**Background**

Teaching and research laboratories separate DNA and proteins in gel cells, which run on high-voltage direct current for minutes or overnight. They need a bench electrophoresis power supply that feeds one or two cells unattended. It stands with its back to a wall, among buffer bottles, and is carried between benches.

**Goals**

- Up to 1000 V and up to 500 mA, as run protocols ask, though not both at once: 200 W is enough.
- Hold voltage, current or power constant, change over when another limit is reached, and stop on a timer.
- Settings and readings clear to a seated or standing user. Controls work in gloves, at no more than 5 N.
- Output below 60 V within 5 s of a stop.
- No filters to clean or other regular upkeep.
- Making cost of at most 170 US dollars, at 2,000 units a year.

**Constraints**

- Footprint within 200 x 360 mm, without plugs; mass at most 3 kg.
- Mains of 100 to 120 V, 50/60 Hz, from a cord with an IEC C13 connector, pushed in with up to 50 N. Sites stock 6.3 x 32 mm, 15 A fuses.
- Cell leads end in shrouded 4 mm plugs to IEC 61010-031, some joined in pairs at 19.05 mm. They push in with up to 20 N.
- Use at 4 to 35 °C. Buffer gets spilled on the unit; it is wiped, unplugged, with 70% ethanol.
- Safety to IEC 61010-1: a 12 mm test finger touches nothing live, mains and output are kept apart, and the earth bond is at most 0.1 ohm.
- The maker builds laboratory instruments, one at a time, by hand with ordinary drivers. Each unit must run on test before its case is closed. There is money for one set of tools, with no variants.

## Design

Positions are in mm: x rearward from the case's nose, y to the user's left from the centre line, z up from the bench.

**1. What a gel run asks**

The brief needs 200 W. I size for 250 W, so that 1000 V can carry 250 mA and 500 mA can be held up to 500 V. With at most 300 W taken from 100 V mains at a power factor near 0.65, the input current is 300 / (100 x 0.65) = 4.6 A. The mechanical loads are 20 N on a socket and 50 N on the mains inlet. The harder cases are a night's heat without upkeep, and buffer running down the controls.

**2. Reaching 1000 V within 3 kg**

A mains-frequency transformer for this power weighs about 3 kg by itself, which is the whole allowance. I rectify the mains and chop it at 57 kHz instead, through a 210 g ferrite transformer.

On 100 V mains the input doubler gives about 260 V, and a half bridge puts half of that on 16 turns. Two 38-turn secondaries each feed a voltage doubler: 130 x 38/16 x 2 x 2 = 1235 V. That leaves room to regulate down to 1000 V.

Two error amplifiers compare voltage and current with their demands, and the lower result sets the pulses. This gives the changeover. A processor works out power and times the run.

The sites' 15 A fuse protects the wiring behind it but is too large for a 4.6 A circuit, so a slow 6.3 A fuse goes on the control board.

**3. Two circuits on one footprint**

The power board is 216 x 130 mm and the control board 158 x 130. End to end they take 374 mm, and side by side 260 mm; both break the footprint. I stack them with 40 mm between. The control board lies low, close to the output sockets. The power board lies above, where its transistors reach the rear wall.

Both stand on one chassis of 1.5 mm aluminium 5052, its rear plate bent up. Steel of that gauge would weigh nearly three times as much. The plate carries the inlet at z = 89, and is held at its foot and by the cover at z = 111. A 50 N push gives 50 x 80 x 22 / 102 = 860 N mm. Next to the inlet, 50 mm of width is left between the plate's edge and the window, so the stress is 860 / (50 x 1.5² / 6) = 46 MPa, against a yield near 190 MPa.

**4. Heat without a fan**

A fan needs a filter, and a filter needs cleaning. The two transistors lose 6 W each. The rear plate alone is about 0.019 m². Even with all of it open to the room, at 10 W/m²K it would rise 12 / 0.19 = 63 K, to 98 °C on a 35 °C day.

I add an extruded sink outside the case. Its nine fins have 9 x 2 x 34.5 x 114 mm = 0.071 m². At 6 W/m²K the rise is 28 K, so about 63 °C. A thermostat on the sink cuts out at 70 °C. Transistors and thermostat reach the sink through an 82 x 46 mm window in the plate.

About 25 W stays in the case. Air enters by twelve 28 x 3 mm floor slots and leaves by eight louvres a side; how warm the inside gets is to be tested. Each louvre is 5 mm high outside and 3 mm inside. Its floor falls outward, which sheds drips and lets the mould's side core draw.

**5. A face to read, press and wipe**

Seated eyes are about 350 mm above the face and 600 mm away, a 30° line; standing eyes are at about 49°. A face at 60° to the bench is square to the first and 19° off the second. An upright one would be 49° off for a standing user. A press square to the key row meets the bench near x = 134, between the feet at 66 and 251, so it can't tip the case.

Six separate keycaps would need six seals. One unbroken polyester sheet, 0.125 mm thick, covers keys, readouts and lamps, and costs one die. Each switch button rests 0.2 mm under the panel's face and travels 0.3 mm. The fingertip, wider than the button, then spreads onto the floor of a pocket 0.6 mm deep, which shares a hard press.

The panel's foot runs down past the base's chin as a lip 1.5 mm thick. If it ended at the chin, drops could cling beneath and run back toward the sockets. The lip ends 5 mm below the chin's front edge, at x = 3, and the wells start at x = 6, so drops should fall ahead of them. A dam 5 mm high stands behind the foot.

The panel could sit in the cover, but then the unit could not run open with its controls in place. It is screwed to two cheeks on the base instead.

**6. Leads at the front, out of the way**

Sockets at the back would face the wall. I put them in a sloping toe below the face, so that leads don't cross the keys. The two pairs are 44 mm apart, centre to centre. Each socket's front lies 12 mm inside a square nylon well, measured at its centre, and its contact 4 mm deeper in a 4.2 mm bore. The socket's nut clamps the well to a bulkhead 2.5 mm thick at the seat. Red and black wells share one tool. Both side walls stop at the socket's front: at full height they would hold a joined pair of plugs 12 mm out, if its bridge sits at the sleeves' root.

The mains rocker is on the right side, where the wall is thinned to 2 mm for its snaps. Its over-centre spring is the price of a firm mains contact. A short paddle, pressed 8 mm from its pivot, would take 6 N, which is 1 N too much. A longer one, pressed at 12 mm, takes 6 x 8 / 12 = 4 N.

**7. A case that closes over 1000 V**

A 1 mm steel cover weighs 7.9 kg/m² and would need earthing and spacing from the output. ABS V0 at 3.5 mm weighs about 4 kg/m² and insulates. At 2,000 a year two mouldings are reasonable, and they form the louvres, toe and cheeks without added pieces.

The cover slides down along the face's slope. That one movement brings its groove onto the panel's top edge and its rear tabs forward against the chassis plate. Four screws hold it.

**Making**

- Base, cover, front panel: injection moulded in ABS V0, with draft, and side cores for louvres, jack windows and cross holes.
- Jack wells: injection moulded in PA6 V0.
- Chassis: laser cut, bent once, with pressed-in nuts, standoffs and studs.
- Heat sink: extruded 6063, sawn, drilled, tapped and black anodised, its contact face masked.
- Overlay and two red polycarbonate filters: die cut.
- Three glass-epoxy boards: etched, placed, soldered and tested.
- Bought: sockets, rocker, key switches, inlet, fuse holder, transformer, transistors, thermostat, feet, screws.

**Assembly**

1. Stick on the feet; fit wells, sockets and nuts.
2. To the chassis, bought with its hardware pressed in, add sink, thermostat, fuse holder, pads and earth leads.
3. Screw the chassis into the base; snap in the rocker.
4. Fit the control board and plug in its wires, then fit the posts and power board. Clamp the transistors to the sink, then solder them, so that their leads are not strained.
5. Fit the inlet and plug in the remaining wires, those on the power board from above.
6. Build the face, screw it to the cheeks, plug in its ribbon and test the earth bond. Then, with a test fuse in the holder, run the unit open, under a clear guard that leaves the face free and unlocks only with the mains off and the capacitors empty.
7. Push two clip nuts onto the cover's front ledges, slide the cover on, drive its four screws and fit the fuse.
8. Test earth bond, insulation, trips and full load.

**Check against the brief**

- 1000 V, 500 mA, 200 W: designed for 250 W; to be tested on 100 V mains.
- Constant modes, changeover, timer: to be tested. The optocouplers must be bought in a sorted gain band, and current control is estimated to be steady only down to 20 ohms.
- Seated and standing view: met, 0° and 19° off square.
- Controls at most 5 N: met by estimate, with keys at 2.6 N to the click and the rocker at 4 N, pressed near its paddle's end. Gloves don't hinder mechanical keys at least 24 mm apart. The paddle's raised end stands 4 mm outside the cover's side and trips after about 3 mm, so a bottle pushed against it can switch off a run. This stays open: the base needs a guard beside the paddle, for which the 200 mm width leaves 15 mm.
- Below 60 V in 5 s: 1.4 s x ln(1000/60) = 3.9 s; to be tested.
- No upkeep: met, no fan or air filter.
- Cost: not costed; parts, tools and labour must be priced against the 170 US dollars. The single overlay, shared well tool, two-piece case and standard ferrite core serve it.
- Footprint: met, 184 x 327 mm over rocker and fins, within 200 x 360.
- Mass: estimated at 2.3 kg; to be weighed.
- Mains, cord and fuse: met for fit, with a C14 inlet and a 6.3 x 32 mm holder; running on 100 V is to be tested. With the cover on, the plate bears the 50 N push, but the case must be held against it; for the open test the plate is backed by hand, while the cord is still dead. Changing the fuse takes a screwdriver or a coin.
- Plugs: met for single plugs. At 20 N the bulkhead, taken as a strip 18.5 mm wide and 3 mm thick, held only at its foot, sees 20 x 19.5 / (18.5 x 3² / 6) = 14 MPa, against about 40 for ABS. Joined pairs match the 19.05 mm pitch, and a bridge up to 14 mm high passes between the wells' cut sides; to be tested with the sites' leads. With the sides cut, the spill test must show that buffer can't join the poles. At 2.3 kg the case may slide under a 20 N push, so the other hand holds it.
- 4 to 35 °C: to be tested; the unit is specified for 0 to 40 °C, but at 35 °C the sink has only about 7 K in hand before the thermostat opens, and less if the case is pushed close to the wall, where it is meant to stand. Deeper fins or a rear spacer must be sized before release; the 360 mm length leaves 33 mm.
- Spills and ethanol: to be tested. That drops fall from the panel's foot ahead of the wells, and don't run back under the chin toward the sockets, is to be proved by pouring. Ethanol may craze ABS near screws; if screwed samples show it, the case needs a more resistant V0 blend, such as PC/PBT.
- Test finger: met by geometry; louvres narrow to 3 mm, floor slots are 3 mm wide, and the socket contacts lie 4 mm deep in 4.2 mm bores.
- Mains kept from output: boards are to be laid out with 8 mm between them, which isn't in the model yet. The distance needed at 1000 V must be worked out from IEC 61010-1, and the insulation tested.
- Earth bond: toothed washers at sink and studs; to be tested.
- Hand assembly and open test: the open test is met by step 6, but drivers alone don't suffice: the chassis hardware needs a press, the nuts and posts spanners, and the transistors a soldering iron. The chassis must be bought with its hardware pressed in, and the maker asked about the other tools.

design.py (build123d, millimetres) builds the pieces and their assembly, and ends with product, the parts list, where each made piece names the folder of its shop programs. Its other words: bodies: what moves as one, the first standing still; joins: how the copies of a body hold; joints: a tree, each at 0 in the pose drawn; holds_by: the pair that keeps a setting, or hand, or load; flexible: thin and springy; cables: drawn only; order: each copy with the way it comes from, and how far; show: about six seconds of the product at work; comes_out: pulls right out; yearly: how many are made in a year; spec: the ratings, loads, sizes and flows of such a product. Part 1 of 2:

FILE: design.py
import math

from build123d import *


UP = (Align.CENTER, Align.CENTER, Align.MIN)
DOWN = (Align.CENTER, Align.CENTER, Align.MAX)
DRAFT = 1
FINE_DRAFT = 0.6
SLOPE = 60  # of the face, the toe and the louvres' front edge
WALL, INSIDE_ROUND = 3, 1
PLAY = 0.25

# Cover
LENGTH, WIDTH = 294, 180
COVER_WALL, COVER_ROUND, RIM_BEVEL = 3.5, 2.5, 1.4
RIM_Z, NOSE_Z, ROOF_Z, BROW_Z = 45, 52, 124.5, 142.5
CHIN_X, CREASE_X, CREASE_R = 26, 121, 25
LOUVRES, LOUVRE_TOP, LOUVRE_PITCH, LOUVRE_GAP, SLAT_RISE = 8, 112, 7.4, 5, 1.9
SLAT_DEPTH, BACKING_X = 4.5, (60, 144)  # the wall is thicker behind the slats
FIELD_FRONT, FIELD_REAR, FIELD_LEAN, SEAM = 45, 140.5, 5, 0.8  # the louvre field at the rim
LEDGE_FRONT, LEDGE_REAR, LEDGE_Y, RIB, RIB_Z = 26.5, 45, 67, 2, 74
STOP_Y, STOP_Z = 56, 128  # behind the panel
CLIP_T, CLIP_W, CLIP_REACH = 0.6, 10, 8.5
CASE_HOLE, SMALL_HOLE = 4.8, 4
FRONT_SCREW = (LEDGE_FRONT + CLIP_REACH, 74)  # x, y
REAR_SCREW, TAB = (80, 111), (75, 105)  # y and z of the screw and of its tab's corner

# Base
FOOT_D, FOOT_H = 20, 5
FEET = [(x, y) for x in (66, 251) for y in (-63, 63)]
BASE_WIDTH, BASE_REAR, BASE_TOP, BASE_ROUND = 166, 290, 50, 2
TOE_X, TOE_Z = -1, 37
BULKHEAD_X, BAY_Y, BAY_WALL, POCKET_X = 27.5, 66.5, 2.5, 51  # the wall that carries the sockets, between the front screws' pockets
DAM_X, DAM_Z = 12.5, 57  # behind the panel's foot, so that spills run off
CHEEK_X, CHEEK_Y, CHEEK_Z = 25.5, 80, 76  # the gussets that carry the panel, which is screwed to them
VENT, VENT_SLOT, VENTS, VENT_PITCH = (262, 16), (28, 3), 12, 6  # air comes in through the floor and leaves by the louvres
ROCKER_X, ROCKER_Z, ROCKER_CUT = 249, 29.5, (30.4, 22.2)  # standard 30 x 22 cut-out, for a panel over 1.5
ROCKER_RIM, ROCKER_THROW = 2.2, 28
ROCKER_WALL, ROCKER_LAND = 2, 4  # the wall is thinned for the switch's snaps

# Output jacks: 4 mm safety sockets for plugs with a fixed sleeve (IEC 61010-031), in pairs at 19.05
JACK_PITCH, JACK_PAIRS, JACK_Z = 19.05, (47, 3), 27.5
WELL, WELL_PROUD, WELL_FLOOR_X, WELL_FLOOR = 18.5, 0.6, 26, 2
WELL_WALL = 1.5  # thin enough to pass the socket's head
SOCKET_HEAD, SOCKET_NECK, SOCKET_L, SOCKET_TAB, SOCKET_HOLE = 2.5, 12, 22, 8, 12.2
SLEEVE_GROOVE, SLEEVE_DEPTH, CONTACT_D, CONTACT_RECESS = (6.4, 8.6), 16, 5, 4

# Face: u runs to the user's right, v up the slope from the nose, depth inward from the cover's rim
PANEL_DEPTH, PANEL_FOOT, PANEL_TOP, FILM_V = 4, 3, 103.5, (5.5, 101)
DRIP_V, DRIP_T, CHIN_DEPTH = -4, 1.5, PANEL_DEPTH + 1.7  # the foot runs on as a lip in front of the base's chin, and drops fall from it
OVERLAY_T, FILTER_T, FILTER_LAND = 0.125, 1, 1.5
READOUTS, READOUT, DIGIT_PITCH = [(-53, 67.5), (25.5, 67.5)], (46, 20), 14
LAMP = (5.5, 3)
LAMPS = ([(-70 + 15 * k, 42.5) for k in range(6)] + [(27.5 + 10.5 * k, 42.5) for k in range(5)]
         + [(56, 58.5 + 6.25 * k) for k in range(4)] + [(-14, 59)])
KEY_V = 22
KEY_POCKET = (22, 21, 0.6)  # the overlay flexes into it, and its floor stops a hard press
KEYS = {"select left": -65, "select right": -41, "raise": -17, "lower": 7, "program": 40.5, "run stop": 64.5}
SWITCH_H, SWITCH_PINS, KEY_TRAVEL, KEY_GAP = 10, (12.5, 5), 0.3, 0.2
PANEL_BOSSES = [(-53, 33), (-5, 33), (52.5, 33), (-72, 84), (72, 84)]
BOSS_FLOOR = 1.5  # their pilots run on into the wall, past the screws' points
LUG_V, LUG_DEPTH, LUG_D, LUG_L, PILOT = 15, 6.6, 6.4, 8, 2.3  # for the screws through the cheeks

# Heat sink
SINK_X, SINK_Z, SINK_H, SINK_BASE, SINK_DEPTH = 286.5, 6.5, 114, 6, 40.5
FIN_FIRST, FIN_PITCH, WIDE_GAP, FIN_ROOT, FIN_TIP = -32.5, 12.5, 17, 3.2, 1.6
FINS = [FIN_FIRST + FIN_PITCH * k + (WIDE_GAP - FIN_PITCH) * (k > 4) for k in range(9)]
GAPS = [(a + b) / 2 for a, b in zip(FINS, FINS[1:])]
SINK_SCREWS = [(y, z) for y in (GAPS[0], GAPS[7]) for z in (30, 112.5)]
TRANSISTORS, TRANSISTOR_Z, PAD_T = (GAPS[2], GAPS[6]), 82, 0.3
THERMOSTAT, THERMOSTAT_PITCH = (GAPS[4], 86), 24

# Chassis and what it carries
SHEET, BEND_R, CHASSIS_FRONT, CHASSIS_WIDTH = 1.5, 1.5, 64, 158
WINDOW, WINDOW_Z = (82, 46), 81  # through which the transistors reach the sink
CHASSIS_SCREWS = [(x, y) for x in (90, 236) for y in (-45, 45)]
INLET, INLET_CUT, INLET_PITCH = (-49, 89), (20, 27.5), 40  # IEC 60320 C14
FUSE, FUSE_HOLE, FUSE_FLAT = (-73, 64), 12.7, 11.9  # panel holder for a 6.3 x 32 cartridge
EARTH_STUDS, GRIP_STUD = [(272, -66), (135, -66)], (240, 0)  # one for the inlet's earth, one for the control board's
GRIP_D, GRIP_T, GRIP_REACH = 5, 1.2, 10.5  # clip for the mains wires to the filter
CLINCH_HOLE, STUD_HOLE, STANDOFF_D = 4.2, 4, 5.4

# Boards, in the product's x and y
BOARD_T, CONTROL_T, POST_HOLE, BOSS_HOLE, LEAD_HOLE = 1.6, 2, 3.5, 3.2, 1.5
BOARD_FRONT, CONTROL_REAR, POWER_REAR, BOARD_Y = 66, 224, 282, (-52, 78)
POSTS = [(72, -46), (72, 72), (172, -46), (172, 72), (272, -28), (272, 72)]
FILTER_X, CHOKE_PITCH, PEG_HOLE = 205, 20.32, 2.7
BOARD_FUSE = (FILTER_X + CHOKE_PITCH / 2, 46)
FILTER_SCREWS = [(FILTER_X, -32), (218, 72)]  # the first one earths the filter
EARTH_LUG, RING_T = (84, -47.5), 0.75
CLINCH_POST, POST = 10, 40
DISPLAY = (-78, 78, 13, 90)  # u from, u to, v from, v to
PIN_PITCH, LEAD_X, LEAD_PITCH = 2.54, 278, 5.45
MAINS_PITCH, PLUG_H, TAB_H = 7.92, 16.5, 10
TRANSFORMER = (150, -12)
TRANSFORMER_PINS = [(side * 20.32, (k - 4.5) * 5.08) for side in (1, -1) for k in range(10)]  # the ETD 49 coil former's grid
FILTER_IN, FILTER_OUT, MAINS_PLUG, THERMOSTAT_PLUG = (FILTER_X, 66), (FILTER_X, -45), (259, -37), (248, 70)
SUPPLY_TABS, SUPPLY_PADS = [(92, -45), (92, 71)], [(72, -27), (100, 70)]  # plus and minus, on the power and on the control board
OUTPUT_PADS = [(72, 57), (72, -13), (72, 50), (72, -20)]
LINK_PLUG, LINK = (134, 68), ["+5V", "FEEDBACK", "ENABLE", "READY"]  # on the control and the power board
RIBBON_FACE, RIBBON_CONTROL = (-32, 34), (86, 32)
RIBBON = ["+5V"] * 2 + ["GND"] * 3 + ["IPWM", "AMPS", "VOLTS", "VPWM", "RUN", "TRIP", "LEAK"]

TAN_SLOPE, TAN_DRAFT, TAN_FINE = (math.tan(math.radians(a)) for a in (SLOPE, DRAFT, FINE_DRAFT))
BROW_X = (BROW_Z - NOSE_Z) / TAN_SLOPE
BROW_FALL = (BROW_Z - ROOF_Z) / (CREASE_X - BROW_X)
FLOOR_Z = FOOT_H + WALL
LIP_Z = BASE_TOP - WALL
LEDGE_Z = BASE_TOP + CLIP_T
PLATE_X = SINK_X - SHEET
CONTROL_Z = FLOOR_Z + CLINCH_POST
POWER_Z = CONTROL_Z + CONTROL_T + POST
PANEL_BACK = PANEL_DEPTH + WALL + 0.1
BOSS_END = KEY_GAP + SWITCH_H
WELL_SEAT_X = WELL_FLOOR_X + WELL_FLOOR
STANDOFFS = POSTS[:4] + FILTER_SCREWS
REAR_SCREWS = [(side * REAR_SCREW[0], REAR_SCREW[1]) for side in (-1, 1)]
JACKS = [pair + side * JACK_PITCH / 2 for pair in JACK_PAIRS for side in (1, -1)]  # minus, plus, minus, plus
INLET_SCREWS = [(INLET[0], INLET[1] + side * INLET_PITCH / 2) for side in (-1, 1)]
THERMOSTAT_SCREWS = [(THERMOSTAT[0], THERMOSTAT[1] + side * THERMOSTAT_PITCH / 2) for side in (-1, 1)]
SINK_TAPS = [(*at, 4) for at in SINK_SCREWS] + [(*at, 3) for at in THERMOSTAT_SCREWS] + [(y, TRANSISTOR_Z, 3) for y in TRANSISTORS]
RIM = Plane((0, 0, NOSE_Z), x_dir=(0, -1, 0), z_dir=(-TAN_SLOPE, 0, 1))
FACE = RIM.offset(-PANEL_DEPTH)


def on_face(v, depth):
    """x and z of a place on the slope."""
    point = RIM.from_local_coords((0, v, -depth))
    return point.X, point.Z


def on_slope(z, depth):
    """The same, from its height."""
    return (z - NOSE_Z) / TAN_SLOPE + depth / math.sin(math.radians(SLOPE)), z


def cover_side(z, inset=0):
    return WIDTH / 2 - inset - (z - RIM_Z) * TAN_DRAFT


def base_side(z):
    return BASE_WIDTH / 2 + (z - FOOT_H) * TAN_DRAFT


def toe(z):
    return TOE_X + (z - FOOT_H) / TAN_SLOPE


def panel_side(v):
    return cover_side(on_face(v, PANEL_DEPTH)[1], COVER_WALL + PLAY)


def across(points, half=WIDTH, mode=Mode.ADD):
    """A side profile in x and z, extruded to both sides."""
    with BuildPart() as prism:
        with BuildSketch(Plane.XZ):
            Polygon(*points, align=None)
        extrude(amount=half, both=True)
    return add(prism.part, mode=mode) if mode else prism.part


def between_walls(half_width, low, high):
    """All that lies between two drafted side walls."""
    with BuildPart() as prism:
        with BuildSketch(Plane.YZ):
            Polygon((-half_width(low), low), (half_width(low), low), (half_width(high), high), (-half_width(high), high), align=None)
        extrude(amount=2 * LENGTH, both=True)
    return prism.part


def cover_form(inset=0):
    """The cover as a solid block; with its wall as inset, the room in it."""
    drop = inset * math.hypot(1, BROW_FALL)
    brow_x = BROW_X - drop / (TAN_SLOPE + BROW_FALL)
    crease = (CREASE_X - (drop - inset) / BROW_FALL, ROOF_Z - inset)
    with BuildPart() as form:
        with BuildSketch(Plane.XZ) as side:
            Polygon((0, NOSE_Z), (CHIN_X, RIM_Z), (LENGTH, RIM_Z), (LENGTH - (crease[1] - RIM_Z) * TAN_DRAFT, crease[1]), crease,
                    (brow_x, NOSE_Z + brow_x * TAN_SLOPE), align=None)
            fillet(side.vertices().sort_by_distance((*crease, 0))[0], CREASE_R + inset)
        extrude(amount=WIDTH, both=True)
        add(between_walls(lambda z: cover_side(z, inset), 0, 2 * BROW_Z), mode=Mode.INTERSECT)
        shoulders = [e for e in form.edges() if abs(e.center().Y) > 1 and e.center().Z > crease[1] - 1]
        fillet(shoulders, INSIDE_ROUND if inset == COVER_WALL else COVER_ROUND)
        if not inset:
            chamfer([e for e in form.edges() if abs(e.center().Y) > 1 and e.center().Z < NOSE_Z], RIM_BEVEL)
    return form.part


def nose_room(reach=0):
    """The inside of the nose above the ledges, which widens toward the front."""
    low, rear = LEDGE_Z + WALL, LEDGE_REAR + RIB
    half = cover_side(low, COVER_WALL)
    with BuildPart() as room:
        for z in (low, NOSE_Z + rear * TAN_SLOPE + 1):
            near = half - (z - low) * TAN_DRAFT
            far = near + (rear + reach) * TAN_FINE
            with BuildSketch(Plane.XY.offset(z)):
                Polygon((rear, -near), (rear, near), (-reach, far), (-reach, -far), align=None)
        loft()
    return room.part


def louvre_field(inset, border=0):
    """The trapezoid round the louvres on the +y side, from inset under the wall's face outward."""
    low, lean = RIM_Z - 1, math.tan(math.radians(FIELD_LEAN))
    with BuildPart() as field:
        with BuildSketch(Plane.XZ):
            Polygon(*[(FIELD_FRONT + border + (z - RIM_Z) / TAN_SLOPE, z) for z in (LOUVRE_TOP, low)],
                    *[(FIELD_REAR - border - (z - RIM_Z) * lean, z) for z in (low, LOUVRE_TOP)], align=None)
        extrude(amount=-WIDTH)
        add(between_walls(lambda z: cover_side(z, inset), 0, BROW_Z), mode=Mode.SUBTRACT)
    return field.part


def slat_backing():
    """The thicker wall on the +y side, which runs up to the roof so that the core draws."""
    (front, rear), lean = BACKING_X, (BROW_Z - NOSE_Z) * TAN_FINE
    with BuildPart() as backing:
        with BuildSketch(Plane.XZ):
            Polygon((front, NOSE_Z), (rear, NOSE_Z), (rear + lean, BROW_Z), (front - lean, BROW_Z), align=None)
        extrude(amount=-WIDTH)
        add(between_walls(lambda z: cover_side(z, SLAT_DEPTH), 0, 2 * BROW_Z), mode=Mode.SUBTRACT)
    return backing.part


def make_cover():
    with BuildPart(mode=Mode.PRIVATE) as slots:
        with BuildSketch(Plane.YZ):
            for top in (LOUVRE_TOP - k * LOUVRE_PITCH for k in range(LOUVRES)):
                outer, inner = cover_side(top) + 0.1, cover_side(top, SLAT_DEPTH) - 0.1
                Polygon((inner, top - 0.1), (inner, top - LOUVRE_GAP + SLAT_RISE), (outer, top - LOUVRE_GAP), (outer, top), align=None)
        extrude(amount=LENGTH)
        add(louvre_field(2 * COVER_WALL), mode=Mode.INTERSECT)
        add(louvre_field(SEAM) - louvre_field(2 * SEAM, SEAM))  # the seams beside the louvres, as grooves in the one moulding
        mirror(about=Plane.XZ)
    (lip_x, lip_z), (back_x, back_z) = on_face(PANEL_TOP + PLAY, PANEL_DEPTH), on_face(PANEL_TOP + PLAY, PANEL_DEPTH + WALL)
    stop_x = back_x + 0.1
    with BuildPart(mode=Mode.PRIVATE) as lugs:
        with BuildSketch(Plane.XZ.offset(-LEDGE_Y)):  # ledge for the front clip nut, with its rib
            Polygon((LEDGE_FRONT, LEDGE_Z), (LEDGE_REAR + RIB - 0.4, LEDGE_Z), (LEDGE_REAR + RIB, RIB_Z), (LEDGE_REAR, RIB_Z),
                    (LEDGE_REAR, LEDGE_Z + WALL), (LEDGE_FRONT, LEDGE_Z + WALL - 0.2), align=None)
        extrude(amount=LEDGE_Y - WIDTH / 2)
        with BuildSketch(Plane.XY.offset(BROW_Z)):  # stop behind the panel's top corner
            with Locations((stop_x, STOP_Y)):
                Rectangle(RIB + 0.4, WIDTH / 2 - STOP_Y, align=Align.MIN)
        extrude(amount=STOP_Z - BROW_Z, taper=DRAFT)
        with BuildSketch(Plane.XY.offset(ROOF_Z)):  # tab behind the chassis' rear plate
            with Locations((SINK_X - 0.05, TAB[0])):
                Rectangle(WALL + 0.2, WIDTH / 2 - TAB[0], align=Align.MIN)
        extrude(amount=TAB[1] - ROOF_Z, taper=FINE_DRAFT)
        with Locations((*FRONT_SCREW, LEDGE_Z)):
            Cylinder(CASE_HOLE / 2, 3 * WALL, mode=Mode.SUBTRACT)
        with Locations(Location((SINK_X, *REAR_SCREW), (0, 90, 0))):
            Cylinder(SMALL_HOLE / 2, 3 * WALL, mode=Mode.SUBTRACT)
        add(slat_backing())
        mirror(about=Plane.XZ)
        add(cover_form(COVER_WALL / 2), mode=Mode.INTERSECT)
    with BuildPart() as cover:
        add(cover_form())
        add([cover_form(COVER_WALL), nose_room()], mode=Mode.SUBTRACT)
        across([(lip_x - 1, lip_z - 3), (stop_x, lip_z - 3), (stop_x, back_z), (lip_x, lip_z), (lip_x - 1, lip_z)],
               cover_side(lip_z, COVER_WALL + 0.05), Mode.SUBTRACT)  # groove for the panel's top edge
        add(lugs.part)
        add(slots.part, mode=Mode.SUBTRACT)
    return cover.part


def chin_line():
    """The underside of the base's chin, which follows the cover's rim."""
    return [on_face(1.6, CHIN_DEPTH), (toe(TOE_Z) + 1.5, LIP_Z)]


def base_form():
    """The base as a solid block."""
    rear = BASE_REAR + (LIP_Z - FOOT_H) * TAN_DRAFT
    with BuildPart(mode=Mode.PRIVATE) as lip:  # with the chin, which the panel's foot overhangs, and the dam
        across([*chin_line(), (rear, LIP_Z), (rear, BASE_TOP), (21, BASE_TOP), (DAM_X + 0.1, NOSE_Z - 0.7), (DAM_X, DAM_Z),
                on_slope(DAM_Z, PANEL_BACK), on_slope(NOSE_Z, PANEL_BACK), on_slope(NOSE_Z, CHIN_DEPTH)])
        add(between_walls(lambda z: cover_side(z, COVER_WALL + PLAY), 0, ROOF_Z), mode=Mode.INTERSECT)
    with BuildPart() as form:
        across([(TOE_X, FOOT_H), (BASE_REAR, FOOT_H), (rear, LIP_Z), (rear, LIP_Z + 1), (toe(TOE_Z), LIP_Z + 1), (toe(TOE_Z), TOE_Z)])
        add(between_walls(base_side, 0, ROOF_Z), mode=Mode.INTERSECT)
        fillet([e for e in form.edges() if e.center().Z < TOE_Z - 1], BASE_ROUND)
        add(lip.part)
    return form.part


def base_room():
    """The inside of the tray with the sockets' bay, the notch in which the heat sink stands, and the recess behind the rocker."""
    with BuildPart() as room:
        with BuildSketch(Plane.XY.offset(FLOOR_Z)):
            for x, half in ((POCKET_X, base_side(FLOOR_Z) - WALL), (BULKHEAD_X, BAY_Y)):
                front = x + WALL + (JACK_Z - FLOOR_Z) * TAN_FINE
                with Locations((front, 0)):
                    Rectangle(BASE_REAR - WALL - front, 2 * half, align=(Align.MIN, Align.CENTER))
        extrude(amount=BASE_TOP, taper=-FINE_DRAFT)
        fillet([e for e in room.edges() if e.center().Z < BASE_TOP], INSIDE_ROUND)
        with BuildSketch(Plane.XY.offset(FOOT_H)):
            with Locations((SINK_X - 0.5, FINS[0] - FIN_ROOT)):
                Rectangle(2 * WALL, FINS[-1] - FINS[0] + 2 * FIN_ROOT, align=Align.MIN)
        extrude(amount=BASE_TOP, taper=-DRAFT)
        low = ROCKER_Z - ROCKER_CUT[1] / 2 - ROCKER_LAND
        with BuildSketch(Plane.XY.offset(low)):
            with Locations((ROCKER_X, ROCKER_WALL - base_side(low))):
                Rectangle(ROCKER_CUT[0] + 2 * ROCKER_LAND, WALL, align=(Align.CENTER, Align.MIN))
        extrude(amount=BASE_TOP - low + 1, taper=-DRAFT)
    return room.part


def jack_openings(reach=0):
    """The window and flat seat for each pair of wells, and the holes for the sockets."""
    with BuildPart() as openings:
        with BuildSketch(Plane.YZ.offset(WELL_SEAT_X)):
            with Locations(*[(y, JACK_Z) for y in JACK_PAIRS]):
                Rectangle(JACK_PITCH + WELL, WELL)
        extrude(amount=-WELL_SEAT_X - reach, taper=-FINE_DRAFT)
        with BuildSketch(Plane.YZ.offset(WELL_SEAT_X)):
            with Locations(*[(y, JACK_Z) for y in JACKS]):
                Circle(SOCKET_HOLE / 2)
        extrude(amount=WALL)
    return openings.part


LUG_X, LUG_Z = on_face(LUG_V, PANEL_DEPTH + LUG_DEPTH)
CHEEK_SEATS = [Location((LUG_X, side * (CHEEK_Y + WALL), LUG_Z), (-90 * side, 0, 0)) for side in (-1, 1)]
ROCKER_SEAT = Location((ROCKER_X, -base_side(ROCKER_Z), ROCKER_Z), (90 + DRAFT, 0, 0))


def make_base():
    skirt, lean = WALL * math.hypot(1, 1 / TAN_SLOPE), TAN_FINE
    with BuildPart(mode=Mode.PRIVATE) as hollow:  # the toe is cored from below
        across([(toe(FOOT_H) + skirt, FOOT_H), (POCKET_X + (JACK_Z - FOOT_H) * lean, FOOT_H), (POCKET_X - (LIP_Z - JACK_Z) * lean, LIP_Z),
                (toe(TOE_Z) + skirt + 0.2, LIP_Z), (toe(TOE_Z) + skirt, TOE_Z)])
        add(between_walls(lambda z: BASE_WIDTH / 2 - WALL - (z - FOOT_H) * lean, 0, ROOF_Z), mode=Mode.INTERSECT)
        with BuildSketch(Plane.XY.offset(FOOT_H)):
            with Locations((BULKHEAD_X + (JACK_Z - FOOT_H) * lean, 0)):
                Rectangle(POCKET_X, 2 * (BAY_Y + BAY_WALL), align=(Align.MIN, Align.CENTER))
        extrude(amount=BASE_TOP, taper=-FINE_DRAFT, mode=Mode.SUBTRACT)
    with BuildPart(mode=Mode.PRIVATE) as cheeks:
        across([on_slope(NOSE_Z, PANEL_BACK), (CHEEK_X, LIP_Z + 1), (CHEEK_X - (CHEEK_Z - LIP_Z) * lean, CHEEK_Z), on_slope(CHEEK_Z, PANEL_BACK)])
        add(between_walls(lambda z: CHEEK_Y + WALL - (z - LUG_Z) * lean, 0, ROOF_Z), mode=Mode.INTERSECT)
        add(between_walls(lambda z: CHEEK_Y + (z - LUG_Z) * lean, 0, ROOF_Z), mode=Mode.SUBTRACT)
        with Locations(*CHEEK_SEATS):
            Cylinder(BOSS_HOLE / 2, 3 * WALL, mode=Mode.SUBTRACT)
    with BuildPart() as base:
        add([base_form(), cheeks.part])
        add([base_room(), hollow.part, jack_openings()], mode=Mode.SUBTRACT)
        with Locations((*VENT, FLOOR_Z)), GridLocations(0, VENT_PITCH, 1, VENTS):
            Box(*VENT_SLOT, 3 * WALL, mode=Mode.SUBTRACT)
        with Locations(ROCKER_SEAT):
            Box(*ROCKER_CUT, 4 * WALL, mode=Mode.SUBTRACT)
        with Locations(*[(FRONT_SCREW[0], side * FRONT_SCREW[1], BASE_TOP) for side in (-1, 1)]):
            Cylinder(CASE_HOLE / 2, 3 * WALL, mode=Mode.SUBTRACT)
        with Locations(*[(*at, FLOOR_Z) for at in CHASSIS_SCREWS]):
            Cylinder(SMALL_HOLE / 2, 3 * WALL, mode=Mode.SUBTRACT)
    return base.part


def face_outline(low, high, inset=0):
    with BuildSketch() as outline:
        a, b = panel_side(low) - inset, panel_side(high) - inset
        Polygon((-a, low), (a, low), (b, high), (-b, high), align=None)
    return outline.sketch


KEY_PLACES = [(u, KEY_V) for u in KEYS.values()]
FILTER = [size + 2 * FILTER_LAND for size in READOUT]


def make_front_panel():
    above_chin = across([(0, NOSE_Z), (LENGTH, NOSE_Z), (LENGTH, LENGTH), (0, LENGTH)], mode=None)
    with BuildPart() as panel:
        with BuildSketch():
            add(face_outline(PANEL_FOOT, PANEL_TOP))
            with Locations(*READOUTS):
                Rectangle(*READOUT, mode=Mode.SUBTRACT)
            with Locations(*LAMPS):
                Rectangle(*LAMP, mode=Mode.SUBTRACT)
            with Locations(*KEY_PLACES):
                Circle(3.8, mode=Mode.SUBTRACT)
        extrude(amount=-WALL)
        add(FACE.location.inverse() * above_chin, mode=Mode.INTERSECT)
        extrude(face_outline(DRIP_V, PANEL_FOOT + 1), amount=-DRIP_T)
        with Locations(*READOUTS):
            Box(FILTER[0] + 2 * PLAY, FILTER[1] + 2 * PLAY, FILTER_T, align=DOWN, mode=Mode.SUBTRACT)
        with Locations(*KEY_PLACES):
            Box(*KEY_POCKET, align=DOWN, mode=Mode.SUBTRACT)
        with Locations(*[(*at, -WALL) for at in PANEL_BOSSES]):
            Cone(2.9, 3.1, BOSS_END - WALL, align=DOWN)
        with Locations(*[(*at, -BOSS_FLOOR) for at in PANEL_BOSSES]):
            Cone(PILOT / 2, PILOT / 2 - 0.1, BOSS_END - BOSS_FLOOR, align=DOWN, mode=Mode.SUBTRACT)
        fillet([e for e in panel.edges().filter_by(GeomType.CIRCLE) if abs(e.radius - 3.1) < 0.01], INSIDE_ROUND)
        with BuildSketch(Plane.YZ.offset(CHEEK_Y - 0.05)):
            with Locations((LUG_V, -LUG_DEPTH)):
                Circle(LUG_D / 2)
                Trapezoid(LUG_D, LUG_DEPTH - WALL, 90 + DRAFT, align=(Align.CENTER, Align.MIN))
                Circle(PILOT / 2, mode=Mode.SUBTRACT)
        mirror(extrude(amount=-LUG_L), about=Plane.YZ)
    return panel.part


def make_keypad_overlay():
    """One unbroken sheet over keys, readouts and lamps; the print on its back is left off."""
    with BuildPart() as overlay:
        extrude(face_outline(*FILM_V, 0.3), amount=OVERLAY_T)
    return overlay.part


def make_display_filter():
    with BuildPart() as pane:
        Box(*FILTER, FILTER_T, align=UP)
    return pane.part


MOUTH = Plane((0, 0, WELL_FLOOR_X - toe(JACK_Z) + WELL_PROUD), x_dir=(1, 0, 0), z_dir=(0, 1, TAN_SLOPE))
WELL_BACK = WELL - 0.3


def well_room():
    with BuildPart() as room:
        with BuildSketch():
            RectangleRounded(WELL_BACK - 2 * WELL_WALL, WELL_BACK - 2 * WELL_WALL, 0.8)
        extrude(amount=WELL_FLOOR_X, taper=-FINE_DRAFT)
        fillet(room.edges().group_by(Axis.Z)[0], 0.3)
        Cylinder(SOCKET_HOLE / 2, WELL_FLOOR, align=DOWN)
    return room.part


def make_jack_well():
    """The socket's head seats on z = 0, and its nut clamps the well to the bulkhead; the plug comes from +z."""
    with BuildPart() as well:
        with BuildSketch(Plane.XY.offset(-WELL_FLOOR)):
            RectangleRounded(WELL_BACK, WELL_BACK, 0.8)
        extrude(amount=WELL_FLOOR_X, taper=-FINE_DRAFT)
        split(bisect_by=MOUTH, keep=Keep.BOTTOM)
        add(well_room(), mode=Mode.SUBTRACT)
        with BuildSketch(Plane.XY.offset(SOCKET_HEAD)):  # the side walls stop at the socket's front, for the bridge of joined plugs
            Rectangle(2 * WELL, WELL_BACK - 2 * WELL_WALL - 1)
        extrude(amount=WELL_FLOOR_X, taper=-FINE_DRAFT, mode=Mode.SUBTRACT)
    return well.part


def sink_section():
    """Corners of the extrusion as x, y and radius; x = 0 is the face on the chassis."""
    points = [(0, FINS[-1] + FIN_ROOT / 2, 0.5), (0, FINS[0] - FIN_ROOT / 2, 0.5)]
    for y in FINS:
        points += [(SINK_BASE, y - FIN_ROOT / 2, 2)] * (y != FINS[0])
        points += [(SINK_DEPTH, y - FIN_TIP / 2, 0.7), (SINK_DEPTH, y + FIN_TIP / 2, 0.7)]
        points += [(SINK_BASE, y + FIN_ROOT / 2, 2)] * (y != FINS[-1])
    return points


def make_heat_sink():
    with BuildPart() as sink:
        with BuildSketch(Plane.XY.offset(SINK_Z)) as section:
            Polygon(*[corner[:2] for corner in sink_section()], align=None)
            for x, y, radius in sink_section():
                fillet(section.vertices().sort_by_distance((x, y, 0))[0], radius)
        extrude(amount=SINK_H)
        for y, z, thread in SINK_TAPS:
            with Locations(Location((0, y, z), (0, 90, 0))):
                Cylinder(thread / 2, SINK_BASE, align=UP, mode=Mode.SUBTRACT)
    return sink.part


def chassis_floor():
    with BuildSketch() as floor:
        with Locations((CHASSIS_FRONT, 0)):
            Rectangle(PLATE_X - BEND_R - CHASSIS_FRONT, CHASSIS_WIDTH, align=(Align.MIN, Align.CENTER))
        fillet(floor.vertices().group_by(Axis.X)[0], 3)
        with Locations(*POSTS, *FILTER_SCREWS):
            Circle(STANDOFF_D / 2, mode=Mode.SUBTRACT)
        with Locations(*CHASSIS_SCREWS):
            Circle(CLINCH_HOLE / 2, mode=Mode.SUBTRACT)
        with Locations(*EARTH_STUDS, GRIP_STUD):
            Circle(STUD_HOLE / 2, mode=Mode.SUBTRACT)
        with Locations(VENT):
            RectangleRounded(VENT_SLOT[0] + 2, VENTS * VENT_PITCH, 1.5, mode=Mode.SUBTRACT)
    return floor.sketch


def chassis_wall():
    """The rear plate in y and z: narrow in the base, wide in the cover."""
    foot, step, top = FLOOR_Z + SHEET + BEND_R, BASE_TOP + 0.5, ROOF_Z - COVER_WALL - 0.5
    side = [(CHASSIS_WIDTH / 2, foot), (CHASSIS_WIDTH / 2, step), *[(cover_side(z, COVER_WALL + 0.5), z) for z in (step, top)]]
    with BuildSketch() as wall:
        Polygon(*side, *[(-y, z) for y, z in side[::-1]], align=None)
        fillet([v for v in wall.vertices() if v.Y > foot + 1], 1.5)
        with Locations((THERMOSTAT[0], WINDOW_Z)):
            RectangleRounded(*WINDOW, 3, mode=Mode.SUBTRACT)
        with Locations(INLET):
            RectangleRounded(*INLET_CUT, 1.5, mode=Mode.SUBTRACT)
        with Locations(*INLET_SCREWS, *REAR_SCREWS):
            Circle(CLINCH_HOLE / 2, mode=Mode.SUBTRACT)
        with Locations(*SINK_SCREWS):
            Circle(CASE_HOLE / 2, mode=Mode.SUBTRACT)
        with Locations(FUSE):
            add(d_hole(FUSE_HOLE, FUSE_FLAT), mode=Mode.SUBTRACT)
    return wall.sketch


def d_hole(diameter, flat):
    with BuildSketch() as hole:
        Circle(diameter / 2)
        with Locations((0, flat - diameter / 2)):
            Rectangle(diameter, diameter, align=(Align.CENTER, Align.MIN), mode=Mode.SUBTRACT)
    return hole.sketch


def make_chassis():
    with BuildPart() as chassis:
        extrude(Plane.XY.offset(FLOOR_Z) * chassis_floor(), amount=SHEET)
        extrude(Plane.YZ.offset(PLATE_X) * chassis_wall(), amount=SHEET, dir=(1, 0, 0))
        with BuildSketch(Plane.XZ):
            with Locations((PLATE_X - BEND_R, FLOOR_Z + SHEET + BEND_R)):
                Circle(BEND_R + SHEET)
                Circle(BEND_R, mode=Mode.SUBTRACT)
                Rectangle(10, 10, align=(Align.MIN, Align.MAX), mode=Mode.INTERSECT)
        extrude(amount=CHASSIS_WIDTH / 2, both=True)
    return chassis.part


def bare_board(left, right, low, high, thickness, holes):
    with BuildPart() as board:
        with BuildSketch():
            with Locations((left, low)):
                Rectangle(right - left, high - low, align=Align.MIN)
            for diameter, places in holes.items():
                with Locations(*places):
                    Circle(diameter / 2, mode=Mode.SUBTRACT)
        extrude(amount=thickness)
    return board.part


def make_power_board():
    leads = [(LEAD_X, y + k * LEAD_PITCH) for y in TRANSISTORS for k in (-1, 0, 1)]
    pins = [(TRANSFORMER[0] + x, TRANSFORMER[1] + y) for x, y in TRANSFORMER_PINS]
    return bare_board(BOARD_FRONT, POWER_REAR, *BOARD_Y, BOARD_T, {POST_HOLE: POSTS, LEAD_HOLE: leads + pins})


def make_control_board():
    return bare_board(BOARD_FRONT, CONTROL_REAR, *BOARD_Y, CONTROL_T, {POST_HOLE: STANDOFFS, BOSS_HOLE: [EARTH_LUG], PEG_HOLE: [BOARD_FUSE]})


def make_display_board():
    legs = [(u + a * SWITCH_PINS[0] / 2, v + b * SWITCH_PINS[1] / 2) for u, v in KEY_PLACES for a in (-1, 1) for b in (-1, 1)]
    return bare_board(*DISPLAY, BOARD_T, {BOSS_HOLE: PANEL_BOSSES, 1.3: legs})


# Bought parts

def make_screw(thread, length, head, height, point=0):
    """Pan head with a cross recess; a tapping screw has a point."""
    with BuildPart() as screw:
        Cylinder(head / 2, height, align=UP)
        fillet(screw.edges().group_by(Axis.Z)[-1], height / 2)
        with Locations((0, 0, height)):
            Box(thread, 0.7, height, mode=Mode.SUBTRACT)
            Box(0.7, thread, height, mode=Mode.SUBTRACT)
        Cylinder(thread / 2, length - point, align=DOWN)
        if point:
            with Locations((0, 0, -length)):
                Cone(thread / 10, thread / 2, point, align=UP)
    return screw.part


def make_inlet_screw():
    with BuildPart() as screw:
        Cone(1.5, 3.36, 1.86, align=DOWN)
        Cylinder(1.5, 8, align=DOWN)
        with BuildSketch():
            RegularPolygon(1, 6, major_radius=False)
        extrude(amount=-1.1, mode=Mode.SUBTRACT)
    return screw.part


def make_transistor_screw():
    with BuildPart() as screw:
        Cylinder(2.75, 3, align=UP)
        Cylinder(1.5, 12, align=DOWN)
        with BuildSketch(Plane.XY.offset(3)):
            RegularPolygon(1.25, 6, major_radius=False)
        extrude(amount=-1.3, mode=Mode.SUBTRACT)
    return screw.part


def make_ring(outside, bore, height, shank=0):
    """Washers, self-clinching nuts (with a shank), standoffs, studs and the fuse."""
    with BuildPart() as ring:
        Cylinder(outside / 2, height, align=UP)
        if shank:
            Cylinder(CLINCH_HOLE / 2, shank, align=DOWN)
        if bore:
            Cylinder(bore / 2, 3 * height, mode=Mode.SUBTRACT)
    return ring.part


def make_nut(flats, thread, height):
    with BuildPart() as nut:
        with BuildSketch():
            RegularPolygon(flats / 2, 6, major_radius=False)
            Circle(thread / 2, mode=Mode.SUBTRACT)
        extrude(amount=height)
    return nut.part


def make_post():
    with BuildPart() as post:
        Cylinder(3.245, POST, align=UP)
        chamfer(post.edges().filter_by(GeomType.CIRCLE), 0.44)
        with BuildSketch():
            RegularPolygon(2.75, 6, major_radius=False, rotation=30)
        extrude(amount=POST, mode=Mode.INTERSECT)
        with BuildSketch(Plane.XZ):  # stud, with its undercut
            Polygon((0, 0), (0, -6), (1.2, -6), (1.5, -5.7), (1.5, -0.75), (1.175, -0.75), (1.175, 0), align=None)
        revolve(axis=Axis.Z)
        with Locations((0, 0, POST)):
            Cylinder(1.5, 6, align=DOWN, mode=Mode.SUBTRACT)
    return post.part


def make_clip_nut():
    """The lower leg's outside lies on z = 0, and the bend at -x."""
    gap = WALL
    with BuildPart() as clip:
        with BuildSketch(Plane.XZ):
            with Locations((-CLIP_REACH - CLIP_T, 0)):
                Rectangle(CLIP_REACH + CLIP_T + 6, gap + 2 * CLIP_T, align=Align.MIN)
            with Locations((-CLIP_REACH, CLIP_T)):
                Rectangle(20, gap, align=Align.MIN, mode=Mode.SUBTRACT)
        extrude(amount=CLIP_W / 2, both=True)
        with Locations((0, 0, gap + 2 * CLIP_T)):
            Cone(3.6, 2.7, 1.4, align=UP)
        Cylinder(2.1, 10, align=UP, mode=Mode.SUBTRACT)
        Cylinder(2.5, CLIP_T, align=UP, mode=Mode.SUBTRACT)
    return clip.part


def make_foot():
    with BuildPart() as foot:
        Cone(FOOT_D / 2 - 1.1, FOOT_D / 2, FOOT_H, align=DOWN)
        fillet(foot.edges().group_by(Axis.Z)[0], 1.5)
    return foot.part


def make_socket_body():
    """Its head seats on z = 0; the plug's sleeve enters the groove before its pin meets the contact."""
    with BuildPart() as body:
        Cylinder(7.25, SOCKET_HEAD, align=UP)
        chamfer(body.edges().group_by(Axis.Z)[-1], 0.5)
        Cylinder(SOCKET_NECK / 2, SOCKET_L, align=DOWN)
        with Locations((0, 0, SOCKET_HEAD)):
            Cylinder(SLEEVE_GROOVE[1] / 2, SLEEVE_DEPTH, align=DOWN, mode=Mode.SUBTRACT)
            Cylinder(SLEEVE_GROOVE[0] / 2, SLEEVE_DEPTH, align=DOWN)
            Hole(2.1)
        with Locations((0, 0, SOCKET_HEAD - CONTACT_RECESS)):
            Cylinder(CONTACT_D / 2, SOCKET_L, align=DOWN, mode=Mode.SUBTRACT)
    return body.part


def make_socket():
    with BuildPart() as socket:
        with Locations((0, 0, -SOCKET_L)):
            Cylinder(CONTACT_D / 2, SOCKET_L + SOCKET_HEAD - CONTACT_RECESS, align=UP)
            Box(4.8, 0.8, SOCKET_TAB, align=DOWN)
        with Locations((0, 0, SOCKET_HEAD - CONTACT_RECESS)):
            Hole(2.03, 19)
    return socket.part


def make_socket_nut():
    with BuildPart() as nut:
        with BuildSketch(Plane.XY.offset(-WELL_FLOOR)):
            RegularPolygon(7, 6, major_radius=False, rotation=30)
            Circle(SOCKET_NECK / 2 + 0.02, mode=Mode.SUBTRACT)
        extrude(amount=-3)
    return nut.part


def make_earth_lug():
    with BuildPart() as lug:
        with BuildSketch():
            Circle(2.85)
            Rectangle(4.8, 2.8, align=(Align.MIN, Align.CENTER))
            Circle(1.6, mode=Mode.SUBTRACT)
        extrude(amount=RING_T)
        with BuildSketch(Plane.YZ.offset(4.2)):
            with Locations((0, 1.65)):
                Circle(1.65)
                Circle(0.9, mode=Mode.SUBTRACT)
        extrude(amount=4.8)
    return lug.part


def make_lug_sleeve():
    with BuildPart() as sleeve:
        with BuildSketch(Plane.YZ.offset(5)):
            with Locations((0, 1.65)):
                Circle(2.15)
                Circle(1.68, mode=Mode.SUBTRACT)
        extrude(amount=10)
    return sleeve.part


def make_ring_terminal():
    with BuildPart() as terminal:
        with BuildSketch():
            Circle(4.25)
            Rectangle(8, 3.4, align=(Align.MIN, Align.CENTER))
            Circle(2.15, mode=Mode.SUBTRACT)
        extrude(amount=0.8)
        with BuildSketch(Plane.YZ.offset(7.8)):
            with Locations((0, 2.45)):
                Circle(2.45)
                Circle(1.2, mode=Mode.SUBTRACT)
        extrude(amount=10.5)
    return terminal.part


ROCKER_TABS = [(x, y) for x in (0, 10) for y in (-5.5, 5.5)]


def make_rocker_housing():
    with BuildPart() as housing:
        Box(32, 25, ROCKER_RIM, align=UP)
        chamfer(housing.faces().sort_by(Axis.Z)[-1].edges(), 0.6)
        Box(29.9, 21.9, 17, align=DOWN)
        with BuildSketch(Plane.XZ):  # snap wedges, whose slopes take panels of 0.8 to 3
            Polygon((14.9, -11), (15.65, -3.4), (14.9, -0.8), align=None)
            mirror(about=Plane.YZ)
        extrude(amount=5, both=True)
        Box(21, 20.5, 14, mode=Mode.SUBTRACT)
        with Locations(Location((0, 0, 1), (90, 0, 0))):
            Cylinder(0.65, 21.4, mode=Mode.SUBTRACT)
        with Locations(*[(*at, -17) for at in ROCKER_TABS]):
            Box(0.8, 6.3, 9, align=DOWN)
    return housing.part


def make_rocker():
    """Switched off: the rear half of its paddle lies over the bezel, the front half stands out."""
    with BuildPart() as rocker:
        with BuildSketch(Plane.XZ):
            Circle(10.2)
            rise = 11 * math.tan(math.radians(ROCKER_THROW))
            Polygon((0, 2), (-11, 2 + rise), (-11, -0.5), (0, -2), (11, -2), (11, 2), align=None, mode=Mode.INTERSECT)
            for left, turn in ((0, 0), (-14, -ROCKER_THROW)):  # the paddle's halves, which clear the bezel by 0.3
                Polygon((left, 1.5), (left + 14, 1.5), (left + 14, 3.5), (left, 3.5), rotation=turn, align=None)
        extrude(amount=10.1, both=True)
        Cylinder(0.6, 21.2, rotation=(90, 0, 0))
    return rocker.part


def make_key_switch():
    with BuildPart() as switch:
        Box(12, 12, 3.5, align=UP)
        with Locations((0, 0, 2.2)):
            Cylinder(3.5, 2, align=UP, mode=Mode.SUBTRACT)
        with Locations((0, 0, 1.3)), GridLocations(*SWITCH_PINS, 2, 2):
            Box(0.6, 1, 4.8, align=DOWN)
    return switch.part


def make_key_button():
    with BuildPart() as button:
        with Locations((0, 0, SWITCH_H)):
            Cylinder(3.4, SWITCH_H - 2.2 - KEY_TRAVEL, align=DOWN)
    return button.part


INLET_PINS = [(-2, -7), (-2, 7), (2, 0)]  # neutral, live, earth


def make_inlet():
    with BuildPart() as inlet:
        with BuildSketch():
            RectangleRounded(24, 31, 2)
            SlotOverall(50, 10, rotation=90)
            make_hull()
        extrude(amount=3)
        with BuildSketch():
            RectangleRounded(INLET_CUT[0] - 0.4, INLET_CUT[1] - 0.4, 2.3)
        extrude(amount=-16)
        with BuildSketch(Plane.XY.offset(3)):
            Polygon((-8.3, -12.3), (3.3, -12.3), (8.3, -7.3), (8.3, 7.3), (3.3, 12.3), (-8.3, 12.3), align=None)
        extrude(amount=-16.5, mode=Mode.SUBTRACT)
        for x, y in INLET_PINS:
            with Locations((x, y, -16)):
                Box(4, 2, 15.5 if y else 18.5, align=UP)
                Box(6.3, 0.8, 8, align=DOWN)
        with Locations((0, 0, 3)), GridLocations(0, INLET_PITCH, 1, 2):
            CounterSinkHole(1.7, 3.36, counter_sink_angle=90)
    return inlet.part


def make_fuse_holder():
    with BuildPart() as holder:
        Cylinder(8, 2.5, align=UP)
        extrude(d_hole(FUSE_HOLE - 0.2, FUSE_FLAT - 0.2), amount=-12)
        Cylinder(4.5, 38, align=DOWN)
        with Locations((0, 0, -38), (0, 4.7, -22)):
            Box(4.8, 0.8, 8, align=DOWN)
        with Locations((0, 0, 2.5)):
            Cylinder(4.5, 8, align=DOWN, mode=Mode.SUBTRACT)
            Cylinder(3.3, 35.5, align=DOWN, mode=Mode.SUBTRACT)
    return holder.part


def make_fuse_cap():
    with BuildPart() as cap:
        Cylinder(7, 7, align=UP)
        with PolarLocations(7.3, 16):
            Cylinder(0.8, 7, align=UP, mode=Mode.SUBTRACT)
        with Locations((0, 0, 7)):  # slot for a screwdriver or a coin
            Box(11, 1.6, 2, align=DOWN, mode=Mode.SUBTRACT)
        Cylinder(4.5, 6, align=DOWN)
        with Locations((0, 0, -3.5)):
            Cylinder(3.15, 3, align=DOWN, mode=Mode.SUBTRACT)
    return cap.part


def make_transistor():
    """TO-247, its tab on z = 0 and its hole at the origin; the leads are cranked away from the sink."""
    reach, end = SINK_X - PAD_T - LEAD_X, POWER_Z - 1.5 - TRANSISTOR_Z
    with BuildPart() as transistor:
        with Locations((0, -4.5)):
            Box(15.8, 20.8, 5, align=UP)
        Cylinder(1.8, 5, align=UP, mode=Mode.SUBTRACT)
        with BuildSketch(Plane.YZ):
            Polygon((-14, 2.1), (-14, 2.7), (-17.4, 2.7), (-17.4, reach + 0.3), (end, reach + 0.3), (end, reach - 0.3), (-18, reach - 0.3), (-18, 2.1), align=None)
        lead = extrude(amount=0.6, both=True, mode=Mode.PRIVATE)
        with GridLocations(LEAD_PITCH, 0, 3, 1):
            add(lead)
    return transistor.part


def make_insulating_pad():
    with BuildPart() as pad:
        with Locations((0, -5)):
            Box(22, 28, PAD_T, align=UP)
        Cylinder(1.55, PAD_T, align=UP, mode=Mode.SUBTRACT)
    return pad.part


def make_thermostat():
    with BuildPart() as thermostat:
        with BuildSketch():
            SlotOverall(32, 8, rotation=90)
            Circle(10.1)
            make_hull()
            with GridLocations(0, THERMOSTAT_PITCH, 1, 2):
                Circle(1.7, mode=Mode.SUBTRACT)
        extrude(amount=0.7)
        Cylinder(8.5, 2, align=UP)
        Cylinder(7.5, 11, align=UP)
        with GridLocations(12, 0, 2, 1):
            Box(0.8, 6.3, 20, align=UP)
    return thermostat.part


def make_transformer():
    """ETD 49 ferrite core lying on its bobbin; 16 turns to twice 38."""
    with BuildPart() as transformer:
        with Locations((0, 0, 22)):
            Box(49, 49, 16.5)
            Cylinder(17, 34, rotation=(0, 90, 0))
        with GridLocations(39, 0, 2, 1):
            Box(8, 52, 15, align=UP)
        with Locations(*TRANSFORMER_PINS):
            Cylinder(0.6, 3.5, align=DOWN)
    return transformer.part


def make_cable_clip():
    """Drawn closed, with its hole at the origin; the wires run along x."""
    with BuildPart() as clip:
        with BuildSketch(Plane.YZ):
            with Locations((-GRIP_REACH, GRIP_D / 2 + GRIP_T)):
                Circle(GRIP_D / 2 + GRIP_T)
            with Locations((-GRIP_REACH, 0)):
                Rectangle(GRIP_REACH + 5, 2 * GRIP_T, align=Align.MIN)
            with Locations((-GRIP_REACH, GRIP_D / 2 + GRIP_T)):
                Circle(GRIP_D / 2, mode=Mode.SUBTRACT)
        extrude(amount=5, both=True)
        Cylinder(2.2, 2 * GRIP_T, align=UP, mode=Mode.SUBTRACT)
    return clip.part


def rearward(x, y, z):
    """A part whose own z points to the rear, and its own y up."""
    return Plane((x, y, z), x_dir=(0, 1, 0), z_dir=(1, 0, 0)).location


def forward(x, y, z):
    return Plane((x, y, z), x_dir=(0, -1, 0), z_dir=(-1, 0, 0)).location


def behind_face(u, v, depth):
    return FACE.location * Pos(u, v, -depth)


FLIP = Rot(180, 0, 0)

NUT_H, WASHER_T, TOOTHED_T = 3.2, 0.8, 0.5
SHEET_TOP = FLOOR_Z + SHEET
CONTROL_TOP, POWER_TOP = CONTROL_Z + CONTROL_T, POWER_Z + BOARD_T
INLET_SEAT, FUSE_SEAT, THERMOSTAT_SEAT = rearward(SINK_X, *INLET), rearward(SINK_X, *FUSE), forward(SINK_X, *THERMOSTAT)
EARTH_SEATS = [Location((*place, SHEET_TOP + TOOTHED_T), (0, 0, 180)) for place in EARTH_STUDS]
GRIP_SEAT, RING_SEAT = Location((*GRIP_STUD, SHEET_TOP), (0, 0, -90)), Location((*EARTH_LUG, CONTROL_TOP), (0, 0, -90))
JACK_SEATS = [forward(WELL_FLOOR_X, y, JACK_Z) for y in JACKS]
TRANSISTOR_FACES = [forward(SINK_X - PAD_T - 5, y, TRANSISTOR_Z) for y in TRANSISTORS]
FRONT_SEATS = [Pos(FRONT_SCREW[0], side * FRONT_SCREW[1], BASE_TOP) for side in (-1, 1)]
REAR_SEATS = [rearward(SINK_X + WALL + 0.03, *place) for place in REAR_SCREWS]
X, Y, Z = Vector(1, 0, 0), Vector(0, 1, 0), Vector(0, 0, 1)
OUT = FACE.z_dir


def at(place, *point):
    return (place * Pos(*point)).position


def wire(colour, d, *stations):
    return {"d": d, "finish": f"{colour} plastic", "through": [["case", Vector(point), way] for point, way in stations]}


def pins(ways, pitch=PIN_PITCH):
    return [(k - (ways - 1) / 2) * pitch for k in range(ways)]


def harness():
    """Every wire to the power board is plugged in from above, and has slack round the board's edge."""
    inlet = [at(INLET_SEAT, *pin, -24) for pin in INLET_PINS]
    rocker = [at(ROCKER_SEAT, *tab, -26) for tab in ROCKER_TABS]
    earth = [at(seat, 18.3, 0, 2.45) for seat in EARTH_SEATS]
    wires = [
        wire("black", 2.6, (inlet[1], -X), ((244, -58, 88), -Y), ((232, -73, 74), -Z), (at(FUSE_SEAT, 0, 0, -46), X)),
        wire("black", 2.6, (at(FUSE_SEAT, 0, 5, -30), -X), ((248, -62, 60), -Z), ((244, -50, 45), -Z), (rocker[1], -Y)),
        wire("white", 2.6, (inlet[0], -X), ((254, -57, 70), -Z), ((254, -48, 36), -Z), (rocker[0], -Y)),
        wire("green", 2.6, (inlet[2], -X), ((236, -57, 80), -Z), ((226, -62, 30), -Z), (earth[0], X)),
        wire("green", 2.4, (at(RING_SEAT, 15, 0, 1.65), -Y), ((96, -72, 18), X), (earth[1], X)),
        *[wire(colour, 2.5, ((*tab, POWER_TOP + TAB_H), Z), ((61, y, POWER_Z), -Z), ((*pad, CONTROL_TOP), -Z))
          for colour, tab, y, pad in zip(("brown", "yellow"), SUPPLY_TABS, (-34, 60), SUPPLY_PADS)],
        *[wire(("black", "red")[k % 2], 2.5, ((*pad, CONTROL_TOP), Z), ((66, (pad[1] + JACKS[k]) / 2, 38 - 5 * k), Y * (JACKS[k] - pad[1]) - X * 10),
               (at(JACK_SEATS[k], 0, 0, -SOCKET_L - SOCKET_TAB), -X)) for k, pad in enumerate(OUTPUT_PADS)],
        *[wire("grey", 1.3, *[((LINK_PLUG[0] + x, y, z), way) for y, z, way in (
            (LINK_PLUG[1], POWER_TOP, Z), (75, 78, Y), (81, POWER_Z, -Z), (LINK_PLUG[1], CONTROL_TOP, -Z))]) for x in pins(len(LINK))],
        *[wire("violet", 1.6, (at(THERMOSTAT_SEAT, tab, 0, 20), -X), ((250 + x, 54, 92), Y), ((THERMOSTAT_PLUG[0] + x, THERMOSTAT_PLUG[1], POWER_TOP), -Z))
          for tab, x in zip((6, -6), pins(2))],
    ]
    for colour, tab, pin in zip(("white", "black"), rocker[2:], pins(2, MAINS_PITCH)):  # from the rocker through the filter to the power board
        side = math.copysign(GRIP_D / 4, pin)
        clipped = [(at(GRIP_SEAT, x, side - GRIP_REACH, GRIP_D / 2 + GRIP_T), Y) for x in (6, -6)]
        low, high = CONTROL_TOP + PLUG_H, POWER_TOP + PLUG_H
        wires += [wire(colour, 2.5, (tab, Y), *clipped, ((222 + side, 52, 46 - 2 * side), Y - X), ((FILTER_IN[0] + pin, FILTER_IN[1], low), -Z)),
                  wire(colour, 2.5, ((FILTER_OUT[0] + pin, FILTER_OUT[1], low), Z), ((FILTER_OUT[0] + pin, side - 59, POWER_Z + 12), Z),
                       ((232, MAINS_PLUG[1] + side, 96 - side), X), ((MAINS_PLUG[0], MAINS_PLUG[1] + pin, high), -Z))]
    for k, pin in enumerate(pins(len(RIBBON))):  # the ribbon hangs clear below the power board; its sag lets the face tip forward
        start, y = at(behind_face(RIBBON_FACE[0] + pin, RIBBON_FACE[1], BOSS_END + BOARD_T), 0, 0, 0), RIBBON_CONTROL[1] - pin
        wires.append(wire(("white", "blue", "green", "yellow", "orange", "red")[k % 6], 2.2, (start, -OUT), ((46, y, 54), -Z), ((58, y, 44), X),
                          ((78, y, 44), X), ((RIBBON_CONTROL[0], y, CONTROL_TOP), -Z)))
    return wires


def copies(name, last, first=1):
    return [f"{name}-{k}" for k in range(first, last + 1)]


def put(names, way, travel=30):
    return {"put": [names] if isinstance(names, str) else names, "from": way, "travel": travel}


def thread(male, d, pitch, start, end):
    return {"male": male, "d": d, "pitch": pitch, "from": [0, 0, start], "to": [0, 0, end]}


def key_act(name):
    button = f"Key button-{list(KEYS).index(name) + 1}"
    return {"act": "key press", "joint": name, "from": 0, "to": KEY_TRAVEL, "grip": button, "at": at(FACE.location, KEYS[name], KEY_V, 0), "hold": "Cover-1",
            "by": ["snap dome of the bought key switch, pressed through the overlay"], "curve": [[0, 0.3], [0.2, 2.6], [0.25, 2], [KEY_TRAVEL, 3.4]], "source": "usual"}


def rocker_act(name, start, end, x, z):
    """The curve is the torque of a finger's force, 12 from the pivot."""
    curve = [[round(start + (end - start) * part, 1), 12 * force] for part, force in ((0, 1.3), (0.35, 4), (0.5, 0), (0.8, -1.3), (1, 2))]
    return {"act": name, "joint": "mains", "from": start, "to": end, "grip": "Rocker-1", "at": at(ROCKER_SEAT, x, 0, z), "hold": "Cover-1",
            "by": ["over-centre spring of the bought switch"], "curve": curve, "source": "usual"}


ROCKER_UNIT = "rocker switch 32 x 25 with long paddle, 2-pole, 16 A 250 V"
KEY_UNIT = "tactile switch 12 x 12 x 10, through-hole, 1.6 N"
FUSE_UNIT = "panel fuse holder for 6.3 x 32, slotted screw cap, 20 A 250 V"
SOCKET_UNIT = "4 mm socket, safety type, hole 12.2 mm, 24 A, 1000 V"
RING_UNIT = "crimp ring terminal M3, red, 0.5-1.5 mm2"
CASE_PLASTIC = {"material": "ABS V0", "finish": "#48474a plastic"}

if __name__ == "__main__":
    well, socket_body, socket, socket_nut = make_jack_well(), make_socket_body(), make_socket(), make_socket_nut()
    foot, post, clip, pane, terminal = make_foot(), make_post(), make_clip_nut(), make_display_filter(), make_ring_terminal()
    switch, button, transistor, pad, inlet_screw = make_key_switch(), make_key_button(), make_transistor(), make_insulating_pad(), make_inlet_screw()
    short_screw, chassis_screw, long_screw = make_screw(3, 6, 5.6, 2.4), make_screw(3, 8, 5.6, 2.4), make_transistor_screw()
    sink_screw, case_screw, display_screw = make_screw(4, 8, 8, 3.1), make_screw(4.2, 16, 8, 3.5, 3.4), make_screw(2.9, 9.5, 5.5, 2.4, 2.3)
    nut, clinch_nut, stud = make_nut(7, 4, NUT_H), make_ring(6.3, 3, 1.5, 0.9), make_ring(STUD_HOLE, 0, 10)
